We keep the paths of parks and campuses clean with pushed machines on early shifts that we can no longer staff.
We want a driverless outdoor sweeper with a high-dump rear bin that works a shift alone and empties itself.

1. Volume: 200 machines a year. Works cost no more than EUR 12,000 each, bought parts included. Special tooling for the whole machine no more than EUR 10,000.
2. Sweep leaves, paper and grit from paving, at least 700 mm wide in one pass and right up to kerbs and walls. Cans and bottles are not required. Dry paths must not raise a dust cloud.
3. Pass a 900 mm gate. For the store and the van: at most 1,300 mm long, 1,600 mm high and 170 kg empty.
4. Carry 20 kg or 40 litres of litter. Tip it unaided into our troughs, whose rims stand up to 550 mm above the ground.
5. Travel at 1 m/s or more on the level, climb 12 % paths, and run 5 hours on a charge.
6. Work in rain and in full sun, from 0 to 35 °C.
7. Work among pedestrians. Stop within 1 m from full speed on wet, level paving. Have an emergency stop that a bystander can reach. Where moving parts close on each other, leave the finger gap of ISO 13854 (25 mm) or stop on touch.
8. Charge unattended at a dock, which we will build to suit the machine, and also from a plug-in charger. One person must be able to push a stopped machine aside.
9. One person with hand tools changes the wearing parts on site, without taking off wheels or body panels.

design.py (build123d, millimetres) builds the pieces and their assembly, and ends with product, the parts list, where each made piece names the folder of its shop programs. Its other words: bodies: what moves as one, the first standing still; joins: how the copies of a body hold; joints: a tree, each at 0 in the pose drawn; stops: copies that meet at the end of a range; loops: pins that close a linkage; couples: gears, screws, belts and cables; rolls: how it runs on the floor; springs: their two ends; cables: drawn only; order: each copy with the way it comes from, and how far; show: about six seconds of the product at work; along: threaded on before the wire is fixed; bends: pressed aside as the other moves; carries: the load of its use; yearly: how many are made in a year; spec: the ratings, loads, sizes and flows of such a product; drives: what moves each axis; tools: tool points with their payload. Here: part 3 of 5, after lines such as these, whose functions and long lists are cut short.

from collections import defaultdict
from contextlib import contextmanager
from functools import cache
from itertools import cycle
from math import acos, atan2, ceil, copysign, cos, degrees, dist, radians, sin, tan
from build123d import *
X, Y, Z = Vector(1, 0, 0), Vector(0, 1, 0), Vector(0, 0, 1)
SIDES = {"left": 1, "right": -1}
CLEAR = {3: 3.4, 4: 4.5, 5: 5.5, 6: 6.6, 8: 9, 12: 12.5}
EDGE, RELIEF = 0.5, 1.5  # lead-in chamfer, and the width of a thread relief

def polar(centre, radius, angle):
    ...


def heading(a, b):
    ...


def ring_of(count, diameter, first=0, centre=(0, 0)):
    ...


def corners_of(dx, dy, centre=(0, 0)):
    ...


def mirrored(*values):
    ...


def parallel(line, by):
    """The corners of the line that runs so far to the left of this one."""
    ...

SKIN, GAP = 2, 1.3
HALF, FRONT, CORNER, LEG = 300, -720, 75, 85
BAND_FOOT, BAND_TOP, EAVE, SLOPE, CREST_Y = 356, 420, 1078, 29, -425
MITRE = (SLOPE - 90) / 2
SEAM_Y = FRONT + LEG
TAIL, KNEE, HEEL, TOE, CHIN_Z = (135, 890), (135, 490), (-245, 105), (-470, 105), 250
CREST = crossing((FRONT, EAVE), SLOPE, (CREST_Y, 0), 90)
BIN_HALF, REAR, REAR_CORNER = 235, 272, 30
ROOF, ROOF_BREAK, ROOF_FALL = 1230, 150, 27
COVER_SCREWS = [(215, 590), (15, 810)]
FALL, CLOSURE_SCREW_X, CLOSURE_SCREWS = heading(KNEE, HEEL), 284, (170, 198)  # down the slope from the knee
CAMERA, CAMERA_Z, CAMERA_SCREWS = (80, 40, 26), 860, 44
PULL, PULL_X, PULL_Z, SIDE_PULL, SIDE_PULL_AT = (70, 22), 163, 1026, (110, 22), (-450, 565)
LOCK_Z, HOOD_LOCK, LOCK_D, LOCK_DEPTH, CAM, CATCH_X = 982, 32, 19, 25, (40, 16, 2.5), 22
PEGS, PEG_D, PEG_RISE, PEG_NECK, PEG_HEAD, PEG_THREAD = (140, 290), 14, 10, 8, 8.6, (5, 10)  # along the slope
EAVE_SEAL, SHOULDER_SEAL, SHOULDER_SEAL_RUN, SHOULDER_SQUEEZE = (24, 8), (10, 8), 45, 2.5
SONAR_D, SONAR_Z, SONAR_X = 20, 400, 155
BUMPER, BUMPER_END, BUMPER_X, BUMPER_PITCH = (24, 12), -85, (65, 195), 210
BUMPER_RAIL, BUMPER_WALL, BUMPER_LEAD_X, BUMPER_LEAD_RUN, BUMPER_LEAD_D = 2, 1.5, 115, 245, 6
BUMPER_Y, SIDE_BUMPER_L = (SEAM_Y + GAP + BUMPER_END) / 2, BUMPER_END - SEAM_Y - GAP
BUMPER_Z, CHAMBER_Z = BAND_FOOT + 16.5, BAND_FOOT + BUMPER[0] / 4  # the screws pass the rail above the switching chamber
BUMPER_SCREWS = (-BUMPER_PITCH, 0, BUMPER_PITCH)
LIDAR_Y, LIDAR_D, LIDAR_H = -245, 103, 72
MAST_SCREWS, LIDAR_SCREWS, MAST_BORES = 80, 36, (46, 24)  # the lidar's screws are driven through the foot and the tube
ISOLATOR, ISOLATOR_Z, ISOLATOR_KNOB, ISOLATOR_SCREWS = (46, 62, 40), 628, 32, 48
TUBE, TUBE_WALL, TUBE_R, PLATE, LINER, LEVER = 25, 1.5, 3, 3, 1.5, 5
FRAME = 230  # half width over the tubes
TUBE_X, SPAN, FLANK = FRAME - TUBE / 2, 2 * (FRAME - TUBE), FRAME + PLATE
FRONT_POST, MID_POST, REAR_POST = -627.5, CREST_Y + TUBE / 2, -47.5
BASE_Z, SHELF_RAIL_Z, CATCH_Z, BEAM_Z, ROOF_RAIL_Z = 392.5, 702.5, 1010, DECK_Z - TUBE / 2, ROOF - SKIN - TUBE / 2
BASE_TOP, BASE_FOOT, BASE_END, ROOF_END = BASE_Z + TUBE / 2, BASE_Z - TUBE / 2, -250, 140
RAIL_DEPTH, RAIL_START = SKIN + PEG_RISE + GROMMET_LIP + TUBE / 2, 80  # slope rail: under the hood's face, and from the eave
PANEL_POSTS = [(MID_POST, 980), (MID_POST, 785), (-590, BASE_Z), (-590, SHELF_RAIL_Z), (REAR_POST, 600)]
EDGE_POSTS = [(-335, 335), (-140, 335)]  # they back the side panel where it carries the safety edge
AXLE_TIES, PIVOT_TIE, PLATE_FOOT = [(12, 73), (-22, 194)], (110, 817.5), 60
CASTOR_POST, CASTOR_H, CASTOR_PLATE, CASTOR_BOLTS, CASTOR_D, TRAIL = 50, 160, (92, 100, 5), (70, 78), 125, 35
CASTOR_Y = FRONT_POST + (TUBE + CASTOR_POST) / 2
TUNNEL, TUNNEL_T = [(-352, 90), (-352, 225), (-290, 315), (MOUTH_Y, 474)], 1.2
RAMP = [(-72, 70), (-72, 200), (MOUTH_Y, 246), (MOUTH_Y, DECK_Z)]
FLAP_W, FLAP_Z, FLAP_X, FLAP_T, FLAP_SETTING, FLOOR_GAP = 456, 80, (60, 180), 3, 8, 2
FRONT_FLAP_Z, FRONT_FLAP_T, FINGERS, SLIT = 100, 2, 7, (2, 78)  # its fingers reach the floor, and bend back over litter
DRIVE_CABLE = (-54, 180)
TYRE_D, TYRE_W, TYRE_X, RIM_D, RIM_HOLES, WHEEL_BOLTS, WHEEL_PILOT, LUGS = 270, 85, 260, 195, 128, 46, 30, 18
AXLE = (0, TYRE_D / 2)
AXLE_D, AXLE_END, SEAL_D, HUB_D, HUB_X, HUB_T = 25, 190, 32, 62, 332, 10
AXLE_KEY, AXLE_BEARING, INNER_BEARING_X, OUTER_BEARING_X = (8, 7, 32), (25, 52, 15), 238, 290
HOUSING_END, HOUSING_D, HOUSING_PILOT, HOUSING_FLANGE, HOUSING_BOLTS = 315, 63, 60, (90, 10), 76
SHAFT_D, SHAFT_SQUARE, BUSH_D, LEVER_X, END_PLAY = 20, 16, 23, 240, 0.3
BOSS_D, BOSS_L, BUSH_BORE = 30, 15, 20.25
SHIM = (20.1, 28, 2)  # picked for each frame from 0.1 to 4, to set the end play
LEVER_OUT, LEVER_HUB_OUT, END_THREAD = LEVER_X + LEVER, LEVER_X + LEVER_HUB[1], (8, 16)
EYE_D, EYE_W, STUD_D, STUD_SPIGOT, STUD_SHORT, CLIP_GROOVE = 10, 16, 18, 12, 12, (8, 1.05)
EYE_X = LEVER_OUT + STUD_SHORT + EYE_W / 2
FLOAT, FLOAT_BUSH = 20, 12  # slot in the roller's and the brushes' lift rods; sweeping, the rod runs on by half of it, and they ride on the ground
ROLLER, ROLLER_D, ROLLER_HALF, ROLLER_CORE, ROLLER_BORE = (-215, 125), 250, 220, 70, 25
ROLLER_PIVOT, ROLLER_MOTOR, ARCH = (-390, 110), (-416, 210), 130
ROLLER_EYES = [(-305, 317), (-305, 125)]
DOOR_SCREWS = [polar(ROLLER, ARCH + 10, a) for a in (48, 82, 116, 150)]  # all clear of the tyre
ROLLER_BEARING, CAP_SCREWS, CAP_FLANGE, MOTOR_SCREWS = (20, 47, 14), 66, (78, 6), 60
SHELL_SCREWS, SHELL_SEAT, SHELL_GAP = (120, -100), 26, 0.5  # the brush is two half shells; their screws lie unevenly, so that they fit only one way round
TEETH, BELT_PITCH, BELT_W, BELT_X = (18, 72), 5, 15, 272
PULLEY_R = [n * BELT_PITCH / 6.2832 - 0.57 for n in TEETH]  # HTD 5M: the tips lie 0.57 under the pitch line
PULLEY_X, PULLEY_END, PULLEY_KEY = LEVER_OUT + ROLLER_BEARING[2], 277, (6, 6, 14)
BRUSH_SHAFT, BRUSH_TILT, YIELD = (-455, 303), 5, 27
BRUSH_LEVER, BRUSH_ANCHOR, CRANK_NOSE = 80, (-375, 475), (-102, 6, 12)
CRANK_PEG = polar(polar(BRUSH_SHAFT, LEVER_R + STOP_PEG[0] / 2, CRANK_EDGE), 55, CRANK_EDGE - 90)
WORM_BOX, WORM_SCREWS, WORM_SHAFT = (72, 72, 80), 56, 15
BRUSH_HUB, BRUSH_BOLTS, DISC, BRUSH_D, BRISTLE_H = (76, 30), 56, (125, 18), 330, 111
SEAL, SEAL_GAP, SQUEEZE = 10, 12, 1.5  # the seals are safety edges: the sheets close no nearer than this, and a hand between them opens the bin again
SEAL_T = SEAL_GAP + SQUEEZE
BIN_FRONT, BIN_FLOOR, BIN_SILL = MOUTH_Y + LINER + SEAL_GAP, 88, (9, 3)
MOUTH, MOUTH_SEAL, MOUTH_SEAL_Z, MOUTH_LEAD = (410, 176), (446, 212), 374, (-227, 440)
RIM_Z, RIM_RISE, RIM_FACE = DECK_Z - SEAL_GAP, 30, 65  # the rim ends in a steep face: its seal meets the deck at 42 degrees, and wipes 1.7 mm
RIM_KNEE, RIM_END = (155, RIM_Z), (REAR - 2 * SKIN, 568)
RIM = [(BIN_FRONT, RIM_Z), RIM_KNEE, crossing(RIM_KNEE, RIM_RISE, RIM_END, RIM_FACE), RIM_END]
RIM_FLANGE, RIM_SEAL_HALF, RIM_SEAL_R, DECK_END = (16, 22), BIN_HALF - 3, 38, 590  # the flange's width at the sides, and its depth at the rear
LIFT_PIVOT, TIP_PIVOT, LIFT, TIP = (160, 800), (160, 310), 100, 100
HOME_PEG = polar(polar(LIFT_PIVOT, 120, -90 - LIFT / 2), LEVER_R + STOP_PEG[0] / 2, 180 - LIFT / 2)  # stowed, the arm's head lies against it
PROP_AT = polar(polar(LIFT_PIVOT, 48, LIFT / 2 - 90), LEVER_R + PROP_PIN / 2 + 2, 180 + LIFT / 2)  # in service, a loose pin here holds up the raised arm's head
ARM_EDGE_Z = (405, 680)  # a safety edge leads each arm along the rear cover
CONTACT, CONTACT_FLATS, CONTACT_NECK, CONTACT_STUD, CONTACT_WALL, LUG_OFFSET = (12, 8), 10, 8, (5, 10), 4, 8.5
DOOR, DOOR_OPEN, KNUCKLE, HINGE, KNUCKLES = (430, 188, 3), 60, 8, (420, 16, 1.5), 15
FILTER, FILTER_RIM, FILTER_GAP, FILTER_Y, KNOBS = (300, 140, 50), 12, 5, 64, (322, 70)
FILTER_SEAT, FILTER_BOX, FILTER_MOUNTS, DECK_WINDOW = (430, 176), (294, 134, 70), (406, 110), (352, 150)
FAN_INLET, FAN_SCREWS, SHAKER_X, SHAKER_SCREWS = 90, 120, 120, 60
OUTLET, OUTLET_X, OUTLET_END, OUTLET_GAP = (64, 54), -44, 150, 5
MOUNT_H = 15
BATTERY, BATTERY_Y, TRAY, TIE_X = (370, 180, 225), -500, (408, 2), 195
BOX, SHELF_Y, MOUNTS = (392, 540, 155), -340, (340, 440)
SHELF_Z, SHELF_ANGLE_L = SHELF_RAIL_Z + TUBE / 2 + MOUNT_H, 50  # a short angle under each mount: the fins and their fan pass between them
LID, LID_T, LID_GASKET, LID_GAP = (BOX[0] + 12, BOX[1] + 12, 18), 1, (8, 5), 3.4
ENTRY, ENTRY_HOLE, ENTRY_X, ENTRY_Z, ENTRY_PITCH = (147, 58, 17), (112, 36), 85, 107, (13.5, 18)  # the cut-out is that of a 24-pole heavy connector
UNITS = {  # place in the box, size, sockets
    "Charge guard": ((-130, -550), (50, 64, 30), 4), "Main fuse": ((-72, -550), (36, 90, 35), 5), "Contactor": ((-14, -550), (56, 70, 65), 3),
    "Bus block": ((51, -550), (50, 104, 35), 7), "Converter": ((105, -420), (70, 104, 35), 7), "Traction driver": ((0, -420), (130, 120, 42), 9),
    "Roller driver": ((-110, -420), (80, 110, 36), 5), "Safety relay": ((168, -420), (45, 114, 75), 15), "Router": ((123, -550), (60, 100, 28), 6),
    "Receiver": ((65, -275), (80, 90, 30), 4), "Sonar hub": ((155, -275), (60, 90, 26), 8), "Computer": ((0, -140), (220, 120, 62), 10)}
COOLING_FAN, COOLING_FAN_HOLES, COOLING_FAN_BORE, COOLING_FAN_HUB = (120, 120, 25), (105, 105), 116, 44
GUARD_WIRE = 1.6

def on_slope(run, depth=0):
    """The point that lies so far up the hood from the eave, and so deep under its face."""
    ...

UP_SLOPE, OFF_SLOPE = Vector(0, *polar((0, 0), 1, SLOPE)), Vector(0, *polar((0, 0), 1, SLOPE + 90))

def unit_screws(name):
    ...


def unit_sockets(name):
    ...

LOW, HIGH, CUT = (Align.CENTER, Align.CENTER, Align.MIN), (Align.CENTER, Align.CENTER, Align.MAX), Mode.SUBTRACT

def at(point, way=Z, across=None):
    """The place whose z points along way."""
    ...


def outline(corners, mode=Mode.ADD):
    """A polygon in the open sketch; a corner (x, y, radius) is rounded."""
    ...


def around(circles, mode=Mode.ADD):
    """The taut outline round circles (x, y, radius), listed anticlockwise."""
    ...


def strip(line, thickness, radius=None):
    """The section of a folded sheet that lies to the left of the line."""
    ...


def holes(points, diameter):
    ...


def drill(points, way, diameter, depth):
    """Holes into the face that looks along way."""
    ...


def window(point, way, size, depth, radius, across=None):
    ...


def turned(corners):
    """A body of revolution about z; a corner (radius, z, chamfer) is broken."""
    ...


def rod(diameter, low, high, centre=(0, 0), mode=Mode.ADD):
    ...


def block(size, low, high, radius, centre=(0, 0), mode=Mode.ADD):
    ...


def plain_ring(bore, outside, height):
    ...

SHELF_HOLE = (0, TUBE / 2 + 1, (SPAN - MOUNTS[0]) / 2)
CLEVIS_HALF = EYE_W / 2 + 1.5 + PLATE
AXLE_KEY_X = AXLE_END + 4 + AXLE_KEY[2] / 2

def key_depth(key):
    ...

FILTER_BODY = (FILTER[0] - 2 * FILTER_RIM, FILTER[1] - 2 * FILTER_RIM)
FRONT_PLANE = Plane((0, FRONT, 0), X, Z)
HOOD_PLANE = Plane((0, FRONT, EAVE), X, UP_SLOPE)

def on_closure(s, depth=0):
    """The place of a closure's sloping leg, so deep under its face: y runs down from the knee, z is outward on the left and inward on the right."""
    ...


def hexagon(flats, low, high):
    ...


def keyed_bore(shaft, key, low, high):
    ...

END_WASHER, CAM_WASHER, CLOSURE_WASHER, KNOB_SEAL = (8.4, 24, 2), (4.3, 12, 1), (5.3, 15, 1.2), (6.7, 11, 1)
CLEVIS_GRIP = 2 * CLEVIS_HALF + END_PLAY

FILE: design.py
def make_eave_seal():  # it lies on the front panel across the mitre, and the hood closes on it
    (width, thickness), eave = EAVE_SEAL, (FRONT, EAVE)
    with BuildPart() as part:
        for plane, depth, mode in ((FRONT_PLANE, SKIN, Mode.ADD), (FRONT_PLANE, SKIN + thickness, CUT), (HOOD_PLANE, SKIN - 1, Mode.INTERSECT)):
            half, radius = HALF - depth, CORNER - depth
            with BuildSketch(plane.offset(-200)):
                outline([(-half, depth, radius), (half, depth, radius), (half, LEG), (-half, LEG)])
            extrude(amount=1600, mode=mode)
        with BuildSketch(Plane.YZ):
            outline([polar(polar(eave, run, MITRE), off * width / 2, MITRE + 90) for run, off in ((-20, -1), (200, -1), (200, 1), (-20, 1))])
        extrude(amount=HALF, both=True, mode=Mode.INTERSECT)
    return part.part


SHOULDER_SEAL_L = round(dist(CREST, TAIL)) - SHOULDER_SEAL_RUN - 5


def make_shoulder_seal():
    with BuildPart() as part:
        Box(SHOULDER_SEAL[0], SHOULDER_SEAL_L, SHOULDER_SEAL[1], align=HIGH)
    return part.part


def foam_frame(inside, width, thickness, radius):
    with BuildPart() as part:
        block((inside[0] + 2 * width, inside[1] + 2 * width), 0, thickness, radius + width)
        block(inside, 0, thickness, radius, mode=CUT)
    return part.part


def make_lid_gasket():
    width, thickness = LID_GASKET
    return foam_frame([side - LINER - width for side in BOX[:2]], width, thickness, 1)


def cable_entry(name):  # its halves close round leads that have their plugs on, each in a grommet of its size; drawn as one piece
    with BuildPart() as part:
        block(ENTRY, 0, ENTRY[2], 6)
        block([side - 0.4 for side in ENTRY_HOLE], -6, 0, 2)
        barbs(ENTRY_HOLE[0] / 2, 20, LINER, 4)
        for slot, d in ENTRY_LEADS[name]:
            rod(d, -6, ENTRY[2], slot, CUT)
    return part.part


def make_fan_collar():
    return foam_frame(OUTLET, 6, OUTLET_GAP + 2, 2)


LUG_T, LUG_BARREL = 1, 10


def make_ring_lug():
    with BuildPart() as part:
        with BuildSketch():
            around([(0, 0, 5), (LUG_OFFSET, 0, 2.8)])
            holes([(0, 0)], 5.3)
        extrude(amount=LUG_T)
        rod(5.4, 0, LUG_BARREL, (LUG_OFFSET, 0))
    return part.part


def make_rubber_mount():
    return plain_ring(5, 20, MOUNT_H)


# ======== Bought units
def make_tyre():
    r, lug = TYRE_D / 2, 7
    with BuildPart() as part:
        with BuildSketch(Plane.XZ):
            outline([(RIM_D / 2, 3), (r - 16, 0, 10), (r, 5, 9), (r, TYRE_W - 5, 9), (r - 16, TYRE_W, 10), (RIM_D / 2, TYRE_W - 3)])
        revolve(axis=Axis.Z)
        middle, grooves = TYRE_W / 2, []
        for row, s in enumerate((1, -1)):
            for k in range(LUGS):
                spoke = Vector(polar((0, 0), 1, (k + row / 2) * 360 / LUGS))
                chevron = [(s * v, u) for v, u in ((2, -8), (20, 4), (46, -12), (46, 0), (20, 16), (2, 4))]
                with BuildSketch(Plane(spoke * (r - lug) + Z * middle, Z, spoke), mode=Mode.PRIVATE) as groove:
                    outline(chevron)
                grooves.append(Solid.extrude(groove.sketch.face(), spoke * 2 * lug))
        add(grooves, mode=CUT)
    return part.part


def make_rim():
    r, face = RIM_D / 2, HUB_X - TYRE_X
    with BuildPart() as part:
        turned([(WHEEL_PILOT / 2, face), (r - 4, face), (r - 4, 3), (r, 3), (r, TYRE_W - 3), (r - 7, TYRE_W - 3), (r - 11, face + 6), (WHEEL_PILOT / 2, face + 6)])
        drill([(*p, face + 6) for p in ring_of(8, RIM_HOLES, 22.5)], Z, 22, 6)
        drill([(*p, face + 6) for p in ring_of(6, WHEEL_BOLTS)], Z, CLEAR[6], 6)
    return part.part


GEARMOTOR_END = 22

def make_traction_gearmotor():
    with BuildPart() as part:
        rod(AXLE_BEARING[1] - 0.05, FRAME, INNER_BEARING_X)  # its pilot backs the inner bearing
        rod(HOUSING_FLANGE[0], 160, FRAME)  # planetary stages
        rod(80, 70, 160)  # motor
        rod(76, 42, 70)  # brake
        rod(60, GEARMOTOR_END, 42)  # encoder
        rod(40.1, AXLE_END - 4, FRAME + 4, mode=CUT)
        rod(46, FRAME + 4, INNER_BEARING_X, mode=CUT)
        rod(56.1, AXLE_END - 4, AXLE_END + 6, mode=CUT)
        drill([(*p, FRAME) for p in ring_of(4, HOUSING_BOLTS, 45)], Z, 6, 16)
    return part.part


def make_traction_output():
    with BuildPart() as part:
        rod(40, AXLE_END - 3.9, FRAME + 3)
        rod(56, AXLE_END - 3.9, AXLE_END + 5.9)  # planet carrier
        keyed_bore(AXLE_D, AXLE_KEY, AXLE_END - 1, FRAME + 3)
    return part.part


def make_castor_top():
    with BuildPart() as part:
        block(CASTOR_PLATE, -4, 0, 10)
        rod(62, -12, -4)
        rod(20, -20, -12)
        drill([(*p, 0) for p in corners_of(*CASTOR_BOLTS)], Z, CLEAR[8], 4)
    return part.part


def make_castor_fork():
    axle, crown = (TRAIL, CASTOR_D / 2 - CASTOR_H), -17
    with BuildPart() as part:
        with BuildSketch(Plane.YZ):
            outline([(-32, crown), (-32, crown - 12, 8), (axle[0] - 8, axle[1] - 16, 12), (axle[0] + 17, axle[1] - 10, 12), (36, crown)])
        extrude(amount=28, both=True)
        with Locations((0, 0, crown - 4)):
            Box(48, 200, 200, align=HIGH, mode=CUT)
        rod(62, crown, -12.05)
        rod(20.1, -21, -12, mode=CUT)
        with Locations(at((0, *axle), X)):
            Cylinder(6, 66)
        with Locations(*[at((x, *axle), X) for x in mirrored(31)]):
            Cylinder(9, 6)
    return part.part


def make_castor_wheel():
    with BuildPart() as part:
        with BuildSketch(Plane.XZ):
            outline([(6.05, -23.7), (16, -23.7), (20, -10), (44, -10), (46, -19), (CASTOR_D / 2, -19, 6), (CASTOR_D / 2, 19, 6), (46, 19), (44, 10), (20, 10),
                     (16, 23.7), (6.05, 23.7)])
        revolve(axis=Axis.Z)
    return part.part


def half_shell():
    split(bisect_by=Plane((0, SHELL_GAP, 0), z_dir=Y))
    seats = [(0, ROLLER_CORE, x) for x in SHELL_SCREWS]
    drill(seats, Y, 11, ROLLER_CORE - SHELL_SEAT)
    drill(seats, Y, CLEAR[6], ROLLER_CORE)


def make_roller_core():
    with BuildPart() as part:
        rod(ROLLER_CORE, -ROLLER_HALF, ROLLER_HALF)
        rod(ROLLER_BORE, -ROLLER_HALF, ROLLER_HALF, mode=CUT)
        half_shell()
    return part.part


def make_roller_bristles():
    core, tip, rows, twist = ROLLER_CORE / 2, ROLLER_D / 2, 8, 25
    section = [polar((0, 0), r, 10 + twist + k * 360 / rows + a) for k in range(rows) for r, a in ((core + 4, -8), (tip, -4.5), (tip, 4.5), (core + 4, 8))]
    with BuildPart() as part:
        for s in SIDES.values():  # rows in a V whose ends meet the ground first, and gather the litter to the middle
            with BuildSketch():
                outline(section)
            add(Solid.extrude_linear_with_rotation(part.pending_faces.pop(), (0, 0, 0), Z * s * ROLLER_HALF, -twist * s))
        rod(ROLLER_CORE, -ROLLER_HALF, ROLLER_HALF, mode=CUT)
        half_shell()
    return part.part


MOTOR_END, MOTOR_SHAFT = 100, 12


def make_roller_motor():
    with BuildPart() as part:
        rod(76, MOTOR_END + 16, LEVER_X)
        rod(66, MOTOR_END, MOTOR_END + 16)
        rod(32, LEVER_X, LEVER_X + 2)
        rod(MOTOR_SHAFT + 0.1, LEVER_X - 40, LEVER_X + 2, mode=CUT)
        drill([(*p, LEVER_X) for p in ring_of(4, MOTOR_SCREWS, 45)], Z, 5, 12)
    return part.part


def flatted_shaft(diameter, low, high, flat_from, flat_to):
    rod(diameter, low, high)
    with Locations((diameter / 2 - 1, 0, flat_from)):
        Box(2, diameter, flat_to - flat_from, align=(Align.MIN, Align.CENTER, Align.MIN), mode=CUT)


def make_roller_motor_shaft():
    with BuildPart() as part:
        flatted_shaft(MOTOR_SHAFT, LEVER_X - 39.9, PULLEY_END, LEVER_OUT + 6, PULLEY_END)
    return part.part


def toothed_rim(teeth, radius):
    rod(2 * radius, BELT_X - 8.5, BELT_X + 8.5)
    with BuildSketch(Plane.XY.offset(BELT_X)) as gaps:
        with PolarLocations(radius - 0.6, teeth):
            Circle(1.5)
    extrude(gaps.sketch, amount=8.5, both=True, mode=CUT)


PULLEY_SET_X = BELT_X - 15


def make_motor_pulley():
    with BuildPart() as part:
        toothed_rim(TEETH[0], PULLEY_R[0])
        for x in mirrored(9.25):
            rod(2 * PULLEY_R[0] + 7, BELT_X + x - 0.75, BELT_X + x + 0.75)
        rod(22, BELT_X - 20, BELT_X - 10)
        rod(MOTOR_SHAFT + 0.02, LEVER_X, BELT_X + 10, mode=CUT)
        drill([(11, 0, PULLEY_SET_X)], X, 4, 7)
    return part.part


def make_roller_pulley():
    with BuildPart() as part:
        toothed_rim(TEETH[1], PULLEY_R[1])
        rod(2 * PULLEY_R[1] - 16, BELT_X - 2, BELT_X + 9, mode=CUT)
        rod(28, PULLEY_X, BELT_X)
        rod(36, BELT_X - 8, PULLEY_END)
        keyed_bore(ROLLER_BEARING[0], PULLEY_KEY, PULLEY_X, PULLEY_END)
    return part.part


def make_belt():
    with BuildPart() as part:
        with BuildSketch(Plane.YZ.offset(BELT_X)):
            around([(*ROLLER_MOTOR, PULLEY_R[0] + 1.7), (*ROLLER, PULLEY_R[1] + 1.7)])
            around([(*ROLLER_MOTOR, PULLEY_R[0]), (*ROLLER, PULLEY_R[1])], CUT)
        extrude(amount=BELT_W / 2, both=True)
    return part.part


WORM_MOTOR_END, HUB_DROP = (0, 136, -42), WORM_BOX[2] + 3 + BRUSH_HUB[1]


def make_brush_gearmotor():
    with BuildPart() as part:
        block(WORM_BOX, -WORM_BOX[2], 0, 6)
        with Locations(at(WORM_MOTOR_END, Y)):
            Cylinder(29, WORM_MOTOR_END[1] - 30, align=HIGH)
        window((0, -WORM_BOX[1] / 2, -58), -Y, (46, 24), 0.6, 2)  # seat of the rating plate
        rod(WORM_SHAFT + 0.1, -WORM_BOX[2], -30, mode=CUT)
        drill([(*p, 0) for p in corners_of(WORM_SCREWS, WORM_SCREWS)], Z, 5, 12)
    return part.part


def make_brush_spindle():
    with BuildPart() as part:
        flatted_shaft(WORM_SHAFT, -HUB_DROP + 0.5, -30.1, -HUB_DROP, -WORM_BOX[2] - 5)
        drill([(0, 0, -HUB_DROP + 0.5)], -Z, 8, 17)
    return part.part


def make_brush_disc():
    r, t = DISC[0] / 2, DISC[1]
    with BuildPart() as part:
        turned([(13, -t), (r, -t), (r, -7), (r - 12, 0), (13, 0)])
        drill([(*p, 0) for p in ring_of(3, BRUSH_BOLTS, 60)], Z, CLEAR[6], t)
    return part.part


def make_brush_bristles():
    tufts, root, tip = 60, DISC[0] / 2 - 2, BRUSH_D / 2
    with BuildPart() as part:
        for r, z, furrow in ((root, 0, 1.5), (tip, -BRISTLE_H, 7)):
            with BuildSketch(Plane.XY.offset(z)):
                outline([polar((0, 0), r - furrow * (k % 2), k * 180 / tufts) for k in range(2 * tufts)])
        loft(ruled=True)
        Cone(tip - 42, root - 16, BRISTLE_H, align=HIGH, mode=CUT)
    return part.part


def eye(z, neck):
    with BuildSketch(Plane.YZ) as section:
        around([(0, z, 9.5), (0, z + neck, 7)])
    extrude(section.sketch, amount=EYE_W / 2, both=True)


def actuator_case(barrel, reach, plunger, motor=None):
    """Hangs from its eye along -z; motor: diameter and length of a motor beside the barrel."""
    with BuildPart() as part:
        eye(0, -14)
        rod(barrel, -reach, -16)
        if motor:
            beside = (barrel + motor[0]) / 2 + 1
            with BuildSketch(Plane.XY.offset(-16)):
                around([(0, 0, motor[0] / 2 + 1), (0, beside, motor[0] / 2 + 1)])
            extrude(amount=-26)
            rod(motor[0], -42 - motor[1], -42, (0, beside))
        rod(plunger + 0.1, -reach, -30, mode=CUT)
        drill([(EYE_W / 2, 0, 0)], X, EYE_D + 0.05, EYE_W)
    return part.part


def actuator_rod(plunger, length):
    with BuildPart() as part:
        eye(0, 12)
        rod(plunger, 13, length)
        drill([(EYE_W / 2, 0, 0)], X, EYE_D + 0.05, EYE_W)
    return part.part


def make_small_actuator():
    return actuator_case(24, 132, 16, (30, 55))


def make_small_actuator_rod():  # its eye is a slot
    with BuildPart() as part:
        with BuildSketch(Plane.YZ):
            with Locations((0, -FLOAT / 2)):
                SlotCenterToCenter(FLOAT, 22, rotation=90)
                SlotCenterToCenter(FLOAT, FLOAT_BUSH + 0.1, rotation=90, mode=CUT)
        extrude(amount=EYE_W / 2, both=True)
        rod(15.9, 7, 113)
    return part.part


def make_door_actuator():
    return actuator_case(24, 160, 16, (30, 55))


def make_door_actuator_rod():
    return actuator_rod(16, 150)


def make_lift_actuator():
    return actuator_case(38, 395, 20, (44, 105))


def make_lift_actuator_rod():
    return actuator_rod(20, 385)


def make_tip_actuator():
    barrel = 34
    with BuildPart() as part:
        add(actuator_case(barrel, 326, 20))
        with Locations(*[at((0, barrel / 2, z), Y) for z in (-147, -268)]):  # the heads of its two case screws
            Cylinder(3, 2)
    return part.part


def make_tip_actuator_rod():  # with the bin upright it is at the end of its stroke
    return actuator_rod(20, 357)


def hinge_half(first, leaf):
    """Every second knuckle of the door's continuous hinge, and the leaf (y, z, height) that they are rolled from."""
    length, pitch, (y, z, height) = HINGE[0], HINGE[0] / KNUCKLES, leaf
    places = [at(((k + 0.5) * pitch - length / 2, 0, 0), X) for k in range(KNUCKLES)]
    with Locations((0, y, z)):
        Box(length, HINGE[2], height, align=(Align.CENTER, Align.MIN, Align.MIN))
    with Locations(*places[1 - first::2]):
        Cylinder(KNUCKLE / 2 + 0.2, pitch + 0.4, mode=CUT)
    with Locations(*places[first::2]):
        Cylinder(KNUCKLE / 2 - 0.2, pitch - 0.4)


def make_hinge_leaf():
    with BuildPart() as part:
        hinge_half(0, (KNUCKLE / 2 - HINGE[2], 0, HINGE[1] - 1))
        Cylinder(1.5, HINGE[0] - 1, rotation=(0, 90, 0))
    return part.part


def make_hinge_flap():
    with BuildPart() as part:
        hinge_half(1, (KNUCKLE / 2 - DOOR[2] - HINGE[2], -HINGE[1] - 2, HINGE[1] + 2))
        Cylinder(1.55, HINGE[0], rotation=(0, 90, 0), mode=CUT)
    return part.part


def make_mouth_seal():
    return foam_frame(MOUTH_SEAL, SEAL, SEAL_T, 6)


def make_rim_seal():  # its whole foot lies on the rim's flange and the front wall's lip; it turns its corners on the steep face
    face = Plane((0, *RIM_END), X, (0, *polar((0, 0), 1, RIM_FACE + 90)))
    with BuildPart() as part:
        with BuildSketch(Plane.YZ):
            outline([RIM[0], *[(*corner, SKIN) for corner in RIM[1:-1]], RIM_END, *parallel(RIM, SEAL_T)[::-1]])
        extrude(amount=RIM_SEAL_HALF, both=True)
        for inset, mode in ((0, Mode.INTERSECT), (SEAL, CUT)):
            half, corner = RIM_SEAL_HALF - inset, RIM_SEAL_R - inset
            with BuildSketch(face):
                outline([(-half, -REAR), (half, -REAR), (half, -inset, corner), (-half, -inset, corner)])
            extrude(amount=REAR, both=True, mode=mode)
        with Locations((0, BIN_FRONT + SEAL / 2, RIM_Z)):
            Box(2 * RIM_SEAL_HALF, SEAL, SEAL_T, align=LOW)
    return part.part


def make_arm_edge():
    with BuildPart() as part:
        with BuildSketch():
            outline([(-SEAL / 2, 0), (-SEAL / 2, -SEAL_T, 4), (SEAL / 2, -SEAL_T, 4), (SEAL / 2, 0)])
        extrude(amount=ARM_EDGE_Z[1] - ARM_EDGE_Z[0])
    return part.part


FILTER_FLANGE, FILTER_FOAM = 2, 4.5


def make_filter():
    (length, width), height = FILTER_BODY, FILTER[2]
    with BuildPart() as part:
        block(FILTER, 0, FILTER_FLANGE, 6)
        block(FILTER_BODY, 0, height, 4)
        block((length - 6, width - 6), 0, height, 1, mode=CUT)
        pleats = [(x, 4 + (height - 11) * (k % 2)) for k, x in enumerate(range(2 - length // 2, length // 2, 8))]
        with BuildSketch(Plane.XZ):
            outline(pleats + [(x, z + 3) for x, z in pleats[::-1]])
        extrude(amount=width / 2 - 2, both=True)
    return part.part


def make_filter_gasket():
    with BuildPart() as part:
        block(FILTER, FILTER_FLANGE, FILTER_FLANGE + FILTER_FOAM, 6)
        block((FILTER_BODY[0] + 4, FILTER_BODY[1] + 4), 0, FILTER[2], 4, mode=CUT)
    return part.part


def make_seat_seal():  # 22 high when free; drawn as it is squeezed
    with BuildPart() as part:
        block((DECK_WINDOW[0] + 2 * SEAL + 4, DECK_WINDOW[1] + 2 * SEAL + 4), 0, MOUNT_H, 18)
        block((DECK_WINDOW[0] + 4, DECK_WINDOW[1] + 4), 0, MOUNT_H, 8, mode=CUT)
    return part.part


FAN_TOP = 135


def make_fan():
    with BuildPart() as part:
        rod(160, 0, 66)
        block((70, 150), 0, 66, 2, (-45, 75))
        rod(76, 66, FAN_TOP)
        rod(152, 8, 62, mode=CUT)
        block((64, 160), 8, 62, 1, (-44, 80), CUT)
        with Locations(*[(x, 149, 0) for x in range(-68, -12, 8)]):  # outlet grille
            Box(2, 2, 66, align=LOW)
        rod(FAN_INLET, 0, 8, mode=CUT)
        rod(10.1, 60, 110, mode=CUT)
        drill([(*p, 0) for p in ring_of(4, FAN_SCREWS, 45)], -Z, 5, 8)
    return part.part


def make_impeller():
    with BuildPart() as part:
        rod(136, 56, 59)
        rod(10, 45, 109.9)
        with BuildSketch(Plane.XY.offset(56)):
            with PolarLocations(50, 9):
                Rectangle(36, 2, rotation=35)
        extrude(amount=-44)
    return part.part


def make_cooling_fan():  # it blows out at z = 0
    with BuildPart() as part:
        with BuildSketch():
            RectangleRounded(*COOLING_FAN[:2], 6)
            holes([(0, 0)], COOLING_FAN_BORE)
            holes(corners_of(*COOLING_FAN_HOLES), CLEAR[4])
        extrude(amount=COOLING_FAN[2])
        with BuildSketch():
            Circle(COOLING_FAN_HUB / 2)
            for angle in (0, 90):
                Rectangle(COOLING_FAN[0], 4, rotation=angle)
        extrude(amount=3)
        rod(30, 3, 20)
    return part.part


def make_cooling_rotor():
    root, tip = COOLING_FAN_HUB / 2 - 4, COOLING_FAN_BORE / 2 - 2.5
    with BuildPart() as part:
        rod(COOLING_FAN_HUB, 4, 22)
        with Locations((0, 0, 13)), PolarLocations((root + tip) / 2, 5):
            Box(tip - root, 24, 1.5, rotation=(35, 0, 0))
        rod(30.1, 4, 20.1, mode=CUT)
    return part.part


def make_fan_guard():
    eyes = corners_of(*COOLING_FAN_HOLES)
    with BuildPart() as part:
        with BuildSketch():
            for radius in range(COOLING_FAN_BORE // 2, 5, -7):
                Circle(radius)
                Circle(radius - GUARD_WIRE, mode=CUT)
            for angle in mirrored(45):
                Rectangle(dist(eyes[0], eyes[-1]), GUARD_WIRE, rotation=angle)
            with Locations(*eyes):
                Circle(4.5)
            holes(eyes, CLEAR[4])
        extrude(amount=GUARD_WIRE)
    return part.part


def make_shaker():
    with BuildPart() as part:
        block((36, SHAKER_SCREWS + 16), 0, 12, 4)
        with Locations(at((0, 0, 28), X)):
            Cylinder(20, 76)
        drill([(0, y, 0) for y in mirrored(SHAKER_SCREWS / 2)], -Z, 5, 10)
    return part.part


BATTERY_POSTS = [(x, -62) for x in (150, -100, 100, -150)]  # plus, charge, data, minus


def make_battery():
    with BuildPart() as part:
        block(BATTERY, 0, BATTERY[2], 8)
        for post in BATTERY_POSTS:
            rod(20, BATTERY[2], BATTERY[2] + 12, post)
        for y in mirrored(45):  # a carrying strap on each side of the clamp
            with BuildSketch(Plane.XZ.offset(y)):
                strip([(-65, BATTERY[2] - 1), (-50, BATTERY[2] + 25), (50, BATTERY[2] + 25), (65, BATTERY[2] - 1)][::-1], 2, 10)
            extrude(amount=12.5, both=True)
    return part.part


SOCKET_H = 8


@cache
def electric_unit(name):
    (x, y), size, _ = UNITS[name]
    with BuildPart() as part:
        block(size, 0, size[2], 4)
        for socket in unit_sockets(name):
            block((18, 12), size[2], size[2] + SOCKET_H, 1.5, socket)
        if ribs := range(round(unit_sockets(name)[-1][0]) + 18, size[0] // 2 - 4, 8):
            with Locations(*[(rib, 0, size[2]) for rib in mirrored(*ribs)]):
                Box(4, size[1], 8, align=HIGH, mode=CUT)
        drill([(sx - x, sy - y, 0) for sx, sy in unit_screws(name)], -Z, 4, 10)
    return part.part


def barbs(half, width, grip=SKIN, length=8):
    """Two snap barbs that catch behind a sheet."""
    with BuildSketch(Plane.XZ) as section:
        for s in SIDES.values():
            outline([(s * (half - 1), -grip - 0.1), (s * (half + 0.6), -grip - 0.1), (s * (half - 1), -grip - length)])
    extrude(section.sketch, amount=width / 2, both=True)


SONAR_BACK = 20


def make_sonar():
    with BuildPart() as part:
        turned([(0, -SONAR_BACK), (SONAR_D / 2, -SONAR_BACK, 1), (SONAR_D / 2, 0), (14, 0), (14, 3, 2), (8, 3), (8, 2.4), (0, 2.4)])
        barbs(SONAR_D / 2, 4)
    return part.part


make_rear_camera = make_sonar


def flush_pull(size):
    with BuildPart() as part:
        block((size[0] + 10, size[1] + 10), 0, 2, 4)
        block(size, -20, 0, 3)
        barbs(size[0] / 2, 10)
        block((size[0] - 4, size[1] - 4), -18, 2, 2, mode=CUT)
    return part.part


def make_front_pull():
    return flush_pull(PULL)


def make_side_pull():
    return flush_pull(SIDE_PULL)


def make_lock_barrel():
    with BuildPart() as part:
        turned([(6.05, -LOCK_DEPTH + 0.1), (LOCK_D / 2, -LOCK_DEPTH + 0.1), (LOCK_D / 2, 0), (12, 0), (12, 4, 2), (7.5, 4), (7.5, 2), (6.05, 2)])
    return part.part


def make_lock_plug():
    with BuildPart() as part:
        turned([(0, -LOCK_DEPTH), (6, -LOCK_DEPTH), (6, 2.05), (7.4, 2.05), (7.4, 4), (0, 4)])
        block((7, 7), -LOCK_DEPTH - CAM[2] + 0.2, -LOCK_DEPTH, 0.5)
        block((2, 8), -10, 4, 0.3, mode=CUT)
        drill([(0, 0, -LOCK_DEPTH - CAM[2] + 0.2)], -Z, 4, 11)
    return part.part


def make_lock_ring():
    with BuildPart() as part:
        hexagon(23, 0, 4)
        rod(LOCK_D, 0, 4, mode=CUT)
    return part.part


def make_lock_cam():
    with BuildPart() as part:
        block((CAM[0] + CAM[1] / 2, CAM[1]), 0, CAM[2], 5, (CAM[0] / 2 - CAM[1] / 4, 0))
        block((7.05, 7.05), 0, CAM[2], 0.4, mode=CUT)
    return part.part


def make_keys():
    """The key in the lock, with its ring and the spare that hangs on it."""
    with BuildPart() as part:
        with BuildSketch(Plane.YZ):
            for key, blade in (((0, 17), (0, -6.4)), ((-29, 21), (-62, 21))):
                around([(*key, 3.6), (*blade, 3.6)])
                with Locations(key):
                    Circle(10)
            with Locations((-14.5, 22)):
                Circle(11)
            holes([(-14.5, 22)], 18)
        extrude(amount=1, both=True)
    return part.part


def make_depth_camera():
    with BuildPart() as part:
        block(CAMERA, 0, CAMERA[2], 5)
        block((CAMERA[0] - 3, CAMERA[1] - 3), CAMERA[2] - 1.5, CAMERA[2], 4, mode=CUT)
        drill([(x, 0, 0) for x in mirrored(CAMERA_SCREWS / 2)], -Z, 3, 8)
    return part.part


def make_camera_glass():
    with BuildPart() as part:
        block((CAMERA[0] - 3, CAMERA[1] - 3), CAMERA[2] - 1.5, CAMERA[2], 4)
    return part.part


LIDAR_WINDOW = (18, 58)


def make_lidar():
    r, (low, high) = LIDAR_D / 2, LIDAR_WINDOW
    with BuildPart() as part:
        turned([(0, 0), (r, 0, 1), (r, low), (r - 4, low), (r - 4, high), (r, high), (r, LIDAR_H, 4), (0, LIDAR_H)])
        drill([(*p, 0) for p in ring_of(4, LIDAR_SCREWS, 45)], -Z, 4, 10)
    return part.part


def make_lidar_window():
    return plain_ring(LIDAR_D - 8, LIDAR_D - 1, LIDAR_WINDOW[1] - LIDAR_WINDOW[0])


STEM = 14


def puck(diameter, height):
    with BuildPart() as part:
        turned([(0, -STEM), (6, -STEM, EDGE), (6, 0), (diameter / 2, 0), (diameter / 2, height, height / 3), (0, height)])
    return part.part


def make_satellite_antenna():
    return puck(74, 14)


def make_radio_antenna():
    return puck(36, 7)


def make_bin_switch():
    return puck(18, 5)


BEACON_BASE = 16


def make_beacon():
    return puck(60, BEACON_BASE)


def make_beacon_dome():
    with BuildPart() as part:
        with BuildSketch(Plane.XZ):
            outline([(0, 0), (24, 0), (24, 32, 22), (0, 32)])
        revolve(axis=Axis.Z)
    return part.part


STOP_BACK = 42


def panel_fitting(*head):
    """For a 22.3 hole."""
    with BuildPart() as part:
        turned([(0, -STOP_BACK), (10, -STOP_BACK), (10, -16), (11, -15), (11, 0), (14.5, 0), (14.5, 6, 1), *head])
    return part.part


def make_stop_button():
    return panel_fitting((10, 6), (10, 20), (18, 22), (18, 34, 4), (0, 34))


def make_push_button():
    return panel_fitting((10, 6), (10, 9, 1), (0, 9))


def make_charge_socket():  # with its cap on
    return panel_fitting((12, 6), (12, 14, 2), (0, 14))


def make_isolator():
    with BuildPart() as part:
        block(ISOLATOR, -ISOLATOR[2], 0, 4)
        rod(ISOLATOR_KNOB, 0, 10)
        block((8, ISOLATOR_KNOB - 2), 10, 24, 3)
        drill([(0, y, 0) for y in mirrored(ISOLATOR_SCREWS / 2)], Z, 4, 10)
    return part.part


def make_stop_ring():
    return plain_ring(22, 30, 7)


EDGE_Z = BAND_FOOT + BUMPER[0] / 2


def rail_section(plane):
    """The dovetail strip that a safety edge clips over; like the next two it stands on the plane's y axis."""
    half = BUMPER[0] / 2 - BUMPER_WALL
    with BuildSketch(plane) as section:
        outline([(0, 0.8 - half), (BUMPER_RAIL, -half), (BUMPER_RAIL, half), (0, half - 0.8)])
    return section.sketch


def rubber_section(plane):
    """Its back has a groove for the heads of the rail's screws."""
    (height, depth), half, screws = BUMPER, BUMPER[0] / 2 - BUMPER_WALL, BUMPER_Z - EDGE_Z
    with BuildSketch(plane) as section:
        outline([(0, -height / 2), (depth, -height / 2, 8), (depth, height / 2, 8), (0, height / 2), (0, half - 0.8), (BUMPER_RAIL, half),
                 *[(BUMPER_RAIL + x, screws + y) for x, y in ((0, 4), (2.5, 4), (2.5, -4), (0, -4))], (BUMPER_RAIL, -half), (0, 0.8 - half)])
    return section.sketch


def chamber_section(plane):
    """The sealed switching chamber."""
    half, back, face, step = BUMPER[0] / 2 - BUMPER_WALL, BUMPER_RAIL + BUMPER_WALL, BUMPER[1] - BUMPER_WALL, BUMPER_Z - EDGE_Z - 4 - BUMPER_WALL
    with BuildSketch(plane) as section:
        outline([(back, -half), (face, -half, 6.5), (face, half - 1.5, 4), (back + 2.5, half - 1.5), (back + 2.5, step), (back, step)])
    return section.sketch


def round_the_nose(section, short=0, mode=Mode.ADD):
    with BuildLine(Plane.XY.offset(EDGE_Z)) as path:
        FilletPolyline((HALF, SEAM_Y - short), (HALF, FRONT), (-HALF, FRONT), (-HALF, SEAM_Y - short), radius=CORNER)
    sweep(section(Plane((HALF, SEAM_Y - short, EDGE_Z), X, -Y)), path.line, mode=mode)


def along_the_side(section, short=0, mode=Mode.ADD):
    extrude(section(Plane((0, 0, EDGE_Z), X, -Y)), amount=SIDE_BUMPER_L / 2 - short, both=True, mode=mode)


def make_front_rail():
    with BuildPart() as part:
        round_the_nose(rail_section)
        drill([(x, FRONT - BUMPER_RAIL, BUMPER_Z) for x in mirrored(*BUMPER_X)], -Y, CLEAR[4], BUMPER_RAIL)
        drill([(BUMPER_LEAD_X, FRONT - BUMPER_RAIL, CHAMBER_Z)], -Y, BUMPER_LEAD_D, BUMPER_RAIL)
    return part.part


def make_side_rail():
    with BuildPart() as part:
        along_the_side(rail_section)
        drill([(BUMPER_RAIL, y, BUMPER_Z) for y in BUMPER_SCREWS], X, CLEAR[4], BUMPER_RAIL)
        drill([(BUMPER_RAIL, y, CHAMBER_Z) for y in mirrored(BUMPER_LEAD_RUN)], X, BUMPER_LEAD_D, BUMPER_RAIL)
    return part.part


def make_front_edge():
    with BuildPart() as part:
        round_the_nose(rubber_section)
        round_the_nose(chamber_section, 2 * BUMPER_WALL, CUT)
    return part.part


def make_side_edge():
    with BuildPart() as part:
        along_the_side(rubber_section)
        along_the_side(chamber_section, 2 * BUMPER_WALL, CUT)
    return part.part


# ======== Assembly: each copy's place, body, joins and step
# Screws in tapped holes, but for the star knobs, are set with medium thread locker; it is not listed as a join
PLACES, BODIES, JOINS, STEPS = defaultdict(list), defaultdict(list, frame=[]), [], [[]]
JOINTS, LOOPS, COUPLES, DRIVES, STOPS, SPRINGS = [], [], [], [], [], []
HERE, OPEN = Location(), ["frame"]


def own(place, way=Z):
    """A direction of a place, in the product's frame."""
    return (place * Pos(way)).position - place.position


def spot(place, point):
    return (place * Pos(point)).position


def also(piece, places, body=None, **joins):
    """Copies that go in with the last step; joins: weld=[copies], press=..., and so on."""
    names = []
    for place in places if isinstance(places, list) else [places]:
        PLACES[piece].append(place)
        names.append(name := f"{piece}-{len(PLACES[piece])}")
        BODIES[body or OPEN[-1]].append(name)
        JOINS.extend([name, other, how] for how, others in joins.items() for other in (others if isinstance(others, list) else [others]))
    STEPS[-1][-1]["put"] += names
    return names if isinstance(places, list) else names[0]


def step(way, travel):
    if not STEPS[-1]:
        return {"put": []}
    return {"put": [], "path": way} if isinstance(way, list) else {"put": [], "from": way, "travel": travel}


def put(piece, places, way=None, travel=60, body=None, **joins):
    """A step: the copies come from way, or along their own z, or by a path of moves."""
    STEPS[-1].append(step(own(places[0] if isinstance(places, list) else places) if way is None else way, travel))
    return also(piece, places, body, **joins)


def fasten(piece, points, way, frame=HERE, body=None, path=None, **joins):
    """Screws or nuts that bear at the points, on a face that looks along way."""
    length = float(piece.rpartition("x")[2]) if piece[-1].isdigit() and "x" in piece.split()[-1] else 15
    return put(piece, [frame * at(p, way) for p in points], path, length + 6, body, **joins)


def clip(size, point, way, gap, frame=HERE, body=None):
    """An E clip in its groove, pushed on toward gap."""
    place = frame * at(point, way, gap)
    return put(f"E clip {size}", place, own(place, -X), 22, body)


@contextmanager
def aside(name, way, travel=80, body=None):
    """What is put inside is built as a group, which then goes in."""
    STEPS.append([])
    OPEN.append(body or OPEN[-1])
    yield
    steps, _ = STEPS.pop(), OPEN.pop()
    arrival = step(way, travel) | {"put": ["@" + name]}
    STEPS[-1] += [{"group": name, "steps": steps}, arrival]


def hinge(name, on, moves, point, axis, **more):
    JOINTS.append({"name": name, "type": "hinge", "on": on, "moves": moves, "at": point, "axis": axis, **more})


def slide(name, on, moves, point, axis, **more):
    JOINTS.append({"name": name, "type": "slide", "on": on, "moves": moves, "at": point, "axis": axis, **more})


def drive(joint, fixed, moving, rated, peak, speed, brake=False):
    DRIVES.append({"joint": joint, "by": [fixed, moving], "rated": rated, "peak": peak, "speed": speed, "brake": brake})


def beside(s, x, thickness):
    """The place of a plate drawn in the side view, with its inner face x from the middle."""
    return Pos(x if s > 0 else -x - thickness, 0, 0)


def outward(s, point, x=0):
    return at((s * x, *point), X * s)


def end_screw(s, point, x, body):
    """Clamps a lever or pulley on its shaft; a square or a key carries the torque."""
    put("End washer", outward(s, point, x), travel=20, body=body)
    fasten("Locking screw", [(s * (x + END_WASHER[2]), *point)], X * s, body=body)


@contextmanager
def lever(name, piece, s, pivot, body, frame=HERE):
    """A lever with its welded hub, and what is put on it inside; it goes on the square of a cross shaft, over a shim."""
    centre = spot(frame, (0, *pivot))
    put("Shim", frame * outward(s, pivot, LEVER_X - SHIM[2]), travel=30, body=body)
    with aside(name, X * s, body=body):
        plate = put(piece, frame * beside(s, LEVER_X, LEVER))
        put("Lever hub", frame * outward(s, pivot, LEVER_X), travel=30, weld=plate)
        yield plate
    end_screw(s, (centre.Y, centre.Z), LEVER_HUB_OUT, body)


CRANK = Pos(0, *BRUSH_SHAFT) * Rot(BRUSH_TILT, 0, 0)
BRUSH_EYE = polar(BRUSH_SHAFT, BRUSH_LEVER, BRUSH_TILT)
NAMED = {}
TIE_RUNS = {  # on the left side: what carries the mounts, the first one's place, its face, the way of the leads, and the mounts along it
    "front": ("Front post", (TUBE_X - 3, FRONT_POST - TUBE / 2, 780), -Y, -Z, (0, 260)), "roof": ("Rear post", (FRAME - TUBE, REAR_POST, 990), -X, Z, (0, 130)),
    "rear": ("Rear post", (FRAME - TUBE, REAR_POST, 780), -X, -Z, (0, 140)), "wheel": ("Side plate", (FLANK, -111, 400), X, -Z, (0, 90)),
    "lift": ("Mid post", (FRAME, MID_POST, 850), X, Y, (0,)), "arm": ("Rear post", (TUBE_X, REAR_POST + TUBE / 2, 865), Y, X, (0,))}


def tie_place(name, s):
    _, (x, y, z), face, way, _ = TIE_RUNS[name]
    return at((s * x, y, z), (s * face.X, face.Y, 0), (s * way.X, way.Y, way.Z))

def weld_frame():
    across = lambda y, z: at((-SPAN / 2, y, z), X, Z)
    rails = put("Base rail", [at((s * TUBE_X, FRONT_POST - TUBE / 2, BASE_Z), Y, X * s) for s in SIDES.values()])
    nose = put("Nose tube", across(FRONT_POST, BASE_Z), Z, weld=rails)
    second, third = put("Cross tube", [across(y, BASE_Z) for y in (FRONT_POST + TUBE + CASTOR_POST, MID_POST)], Z, weld=rails)
    post = put("Castor post", Pos(0, CASTOR_Y, CASTOR_H + CASTOR_PLATE[2]), -Z, weld=[nose, second])
    put("Castor plate", Pos(0, CASTOR_Y, CASTOR_H), -Z, weld=post)
    tray = put("Battery tray", Pos(0, BATTERY_Y, BASE_TOP), weld=[second, third])
    put("Weld nut", [Pos(x, BATTERY_Y, BASE_TOP + TRAY[1]) for x in mirrored(TIE_X)], weld=tray)
    fronts, mids, rears, plates, roofs, stays = [], [], [], [], [], []
    for s, rail in zip(SIDES.values(), rails):
        x = s * TUBE_X
        fronts.append(put("Front post", Pos(x, FRONT_POST, BASE_TOP), weld=rail))
        mids.append(put("Mid post", at((x, MID_POST, BASE_TOP), Z, X * s), weld=rail))
        stays.append(put("Front stay", at((x, FRONT_POST + TUBE / 2, SHELF_RAIL_Z), Y, X * s), X * s, weld=[fronts[-1], mids[-1]]))
        put("Slope rail", at((x, *on_slope(RAIL_START, RAIL_DEPTH)), UP_SLOPE, -X), X * s, weld=[fronts[-1], mids[-1]])
    with aside("tunnel", -Z, 160):
        ramp = put("Ramp", HERE)
        for k, s in enumerate(SIDES.values()):
            with aside(f"side plate {k + 1}", X * s):
                plates.append(put("Side plate", beside(s, FRAME, PLATE), weld=[rails[k], mids[k], ramp]))
                put("Bush boss", [outward(s, p, FLANK - BOSS_L) for p in (ROLLER_PIVOT, BRUSH_SHAFT)], X * -s, 25, weld=plates[-1])
                put("Stop peg", outward(s, CRANK_PEG, FRAME), travel=25, weld=plates[-1])
                put("Clinch nut M5", [at((s * FRAME, *p), X * -s) for p in DOOR_SCREWS], travel=15, press=plates[-1])
        put("Tunnel hood", HERE, Z, 450, weld=plates)  # stitch welds
        put("Plate tie", [outward(1, p, -FRAME) for p in AXLE_TIES], Y, weld=plates)  # above and below the motors: they take the wheels' moment off the plates
    for k, s in enumerate(SIDES.values()):
        x = s * TUBE_X
        rears.append(put("Rear post", at((x, REAR_POST, BEAM_Z - TUBE / 2), Z, X * s), weld=plates[k]))
        stays.append(put("Rear stay", at((x, MID_POST + TUBE / 2, SHELF_RAIL_Z), Y), X * s, weld=[mids[k], rears[k]]))
        roofs.append(put("Roof rail", at((x, MID_POST + TUBE / 2, ROOF_RAIL_Z), Y), Z, weld=[mids[k], rears[k]]))
    put("Cross tube", across(REAR_POST, BEAM_Z), Z, weld=[*rears, ramp])
    catch = put("Cross tube", across(FRONT_POST, CATCH_Z), -Y, weld=fronts)
    put("Cross tube", across(MID_POST, ROOF_RAIL_Z), Z, weld=mids)
    put("Cross tube", across(ROOF_END - TUBE / 2, ROOF_RAIL_Z), Z, weld=roofs)
    lidar_plate = put("Lidar plate", Pos(0, LIDAR_Y, ROOF - SKIN - PLATE), weld=roofs)
    put("Lock catch", Pos(CATCH_X, 0, 0), -Y, weld=catch)
    for k, y in enumerate(mirrored(-MOUNTS[1] / 2)):
        for s, stay in zip(SIDES.values(), stays[2 * k:]):  # one bar of the jig holds each pair by its holes for welding
            put("Shelf angle", at((s * SPAN / 2, SHELF_Y + y + s * SHELF_HOLE[1], SHELF_Z - MOUNT_H), X * -s, -Z), Z, weld=stay)
    pivots = []
    for s, rear, plate in zip(SIDES.values(), rears, plates):
        with aside(f"pivot plate {len(pivots) + 1}", X * s):
            pivots.append(put("Pivot plate", beside(s, FRAME, PLATE), weld=[rear, plate]))
            put("Bush boss", outward(s, LIFT_PIVOT, FLANK - BOSS_L), X * -s, 25, weld=pivots[-1])
            put("Stop peg", outward(s, HOME_PEG, FRAME), travel=25, weld=pivots[-1])
            put("Prop seat", outward(s, PROP_AT, FLANK), X * -s, 25, weld=pivots[-1])
            put("Clinch nut M5", [at((s * FRAME, *p), X * -s) for p in COVER_SCREWS], travel=15, press=pivots[-1])
    put("Filter deck", HERE, Y, 320, weld=[*pivots, ramp])
    put("Plate tie", outward(1, PIVOT_TIE, -FRAME), Z, weld=pivots)
    for k, s in enumerate(SIDES.values()):
        outrigger = put("Outrigger", outward(s, (MID_POST, SHELF_RAIL_Z), FRAME), weld=mids[k])
        put("Fork cheek", [Pos(s * EYE_X + x - PLATE / 2, 0, 0) for x in mirrored(CLEVIS_HALF - PLATE / 2)], Y, weld=outrigger)
        for point, carrier in zip(PANEL_POSTS, (mids[k], mids[k], rails[k], stays[k], rears[k])):
            put("Panel post", outward(s, point, FRAME), weld=carrier)
        put("Panel post", [outward(s, p, FRAME) for p in EDGE_POSTS], weld=plates[k])
        with aside(f"closure stay {k + 1}", X * s):
            stay = put("Closure stay", on_closure(s, 1.5 * SKIN), weld=plates[k])
            put("Clinch nut M5", [on_closure(s, 2 * SKIN) * at((CLOSURE_SCREW_X, run, 0), Z * -s) for run in CLOSURE_SCREWS], travel=15, press=stay)
    put("Switch panel", HERE, X, weld=fronts[0])
    put("Long stud", [outward(-1, p, FLANK) for p in (ROLLER_EYES[0], BRUSH_ANCHOR)], weld=plates[1])
    for k, s in enumerate(SIDES.values()):
        for n, point in enumerate((ROLLER_PIVOT, BRUSH_SHAFT)):
            put("Pivot bush", outward(s, point, FLANK), press=f"Bush boss-{2 * k + n + 1}")
        put("Pivot bush", outward(s, LIFT_PIVOT, FLANK), press=f"Bush boss-{k + 5}")
        put("Cable bush", outward(s, DRIVE_CABLE, FLANK), snap=plates[k])
        put("Hood grommet", [at((s * TUBE_X, *on_slope(run, RAIL_DEPTH - TUBE / 2)), OFF_SLOPE) for run in PEGS], travel=20, snap=f"Slope rail-{k + 1}")
        for name, (carrier, _, _, way, runs) in TIE_RUNS.items():
            put("Tie mount", [tie_place(name, s) * Pos(run, 0, 0) for run in runs], travel=20, glue=f"{carrier}-{k + 1}")
    put("Cable bush", at((0, LIDAR_Y, ROOF - SKIN - PLATE), -Z), travel=30, snap=lidar_plate)


def fit_tunnel():
    for piece, wall, sheet, z, thickness, inward in (("Front flap", TUNNEL[0][0], TUNNEL_T, FRONT_FLAP_Z, FRONT_FLAP_T, Y),
                                                     ("Rear flap", RAMP[0][0], LINER, FLAP_Z, FLAP_T, -Y)):
        face = at((0, wall, z), inward, Z.cross(inward))
        put(piece, face, -Z, 40)
        put("Flap strap", face * Pos(0, 0, thickness), travel=40)
        fasten("Button screw M4x12", [(x, 0, thickness + SKIN) for x in mirrored(*FLAP_X)], Z, face)
        fasten("Lock nut M4", [(x, 0, -sheet) for x in mirrored(*FLAP_X)], -Z, face)


def fit_traction():
    for side, s in SIDES.items():
        axis, wheel = outward(s, AXLE), f"{side} wheel"
        along = lambda x: axis * Pos(0, 0, x)
        motor = put("Traction gearmotor", axis, [X * -10 * s, Y * 150])
        output = also("Traction output", axis, wheel)
        with aside(f"{side} axle unit", X * s, 70):
            housing = put("Axle housing", axis)
            inners = []
            for x, way in ((INNER_BEARING_X, -s), (OUTER_BEARING_X, s)):
                put("Axle bearing outer", along(x), X * way, 40, press=housing)
                inners.append(also("Axle bearing inner", along(x), wheel))
            put("Lip seal", along(HOUSING_END - 8), press=housing)
            axle = put("Axle", axis, travel=140, body=wheel, press=inners)
            put("Circlip", along(INNER_BEARING_X - 1.2), X * -s, 60, wheel)
            put("Axle key", axis * at((0, AXLE_D / 2 - key_depth(AXLE_KEY), AXLE_KEY_X), Y, Z), travel=20, body=wheel, press=axle)
        fasten("Cap screw M6x25", [(*p, FLANK + HOUSING_FLANGE[1]) for p in ring_of(4, HOUSING_BOLTS, 45)], Z, axis)
        hinge(wheel, "frame", wheel, (s * TYRE_X, *AXLE), X)
        drive(wheel, motor, output, 24, 48, 540, True)  # 250 W at 2700 rpm, 30:1 at 90 %


def fit_wheels():
    for side, s in SIDES.items():
        axis, wheel = outward(s, AXLE), f"{side} wheel"
        put("Rim", axis * Pos(0, 0, TYRE_X), travel=110, body=wheel)
        also("Tyre", axis * Pos(0, 0, TYRE_X), wheel)
        fasten("Cap screw M6x16", [(*p, HUB_X + 6) for p in ring_of(6, WHEEL_BOLTS)], Z, axis, wheel)
    top, axle = Pos(0, CASTOR_Y, CASTOR_H), (0, CASTOR_Y + TRAIL, CASTOR_D / 2)
    put("Castor top", top, -Z)
    also("Castor fork", top, "castor fork")
    also("Castor wheel", at(axle, X), "castor wheel")
    fasten("Hex bolt M8x20", [(*p, CASTOR_PLATE[2]) for p in corners_of(*CASTOR_BOLTS)], Z, top)
    for s in SIDES.values():
        fasten("Lock nut M8", [(x, y, -4) for x, y in corners_of(*CASTOR_BOLTS) if x * s > 0], -Z, top, path=[Z * -12, X * s * 60])
    hinge("castor swivel", "frame", "castor fork", top.position, Z)
    hinge("castor wheel", "castor fork", "castor wheel", axle, X)


def fit_actuator(name, piece, s, x, anchor, eye_at, on, works, pivot, angles, motor_side=X, forks=0, floats=0):
    """A screw actuator between two pins: its case swings on the first, its rod slides and works the second.
    forks: how many of its eyes lie in forks. floats: the way that the second pin is free in the rod's slot, 1 toward the case."""
    top, foot, last = Vector(s * x, *anchor), Vector(s * x, *eye_at), f"{name} rod"
    line, pins = (top - foot).normalized(), ((top, on), (foot, works))
    NAMED[name] = at(top, line, motor_side)
    case = put(piece, NAMED[name], [Z * 35, Y * 15, Z * 150] if forks == 2 else X * s, 60, f"{name} case")
    if forks == 1:
        STEPS[-1][-1]["turn"] = {"at": foot, "axis": X, "angle": -6}  # it is swung down into the fork
    plunger = also(f"{piece} rod", at(foot + line * FLOAT * (floats > 0), line, motor_side), last)
    hinge(f"{name} swing", on, f"{name} case", top, X)
    slide(f"{name} stroke", f"{name} case", last, foot, -line, range=sorted(stroke_of(anchor, eye_at, pivot, angle) for angle in angles))
    if floats:
        slide(f"{name} float", last, last := f"{name} bush", foot, line * floats, range=[0, FLOAT], holds_by="load")
        put("Float bush", at(foot - X * s * EYE_W / 2, X * s), travel=25, body=last)
    for point, body in pins[forks:]:
        clip(8, point + X * s * (EYE_W / 2 + END_PLAY), X * s, -Z if forks else Y, body=body)
    for point, body in pins[:forks]:
        head = X * (s if forks == 1 else -s)
        put("Clevis pin", at(point + head * CLEVIS_HALF, -head), head if forks == 1 else [head * 45, top - Vector(0, 30, 30) - point, Z * 250], 45, body)
        clip(8, point + head * (CLEVIS_HALF - CLEVIS_GRIP), -head, Z if forks == 1 else -Z, body=body)
    LOOPS.append({"between": [last, works], "at": foot, "axis": X})
    return case, plunger


def stroke_of(anchor, eye_at, pivot, angle):
    stroke = dist(anchor, polar(pivot, dist(pivot, eye_at), heading(pivot, eye_at) + angle)) - dist(anchor, eye_at)
    return copysign(ceil(round(abs(stroke), 3) * 10) / 10, stroke)


ROLLER_WAY = heading(*TUNNEL[2:])
ROLLER_AXIS = outward(1, ROLLER) * Rot(0, 0, ROLLER_WAY)
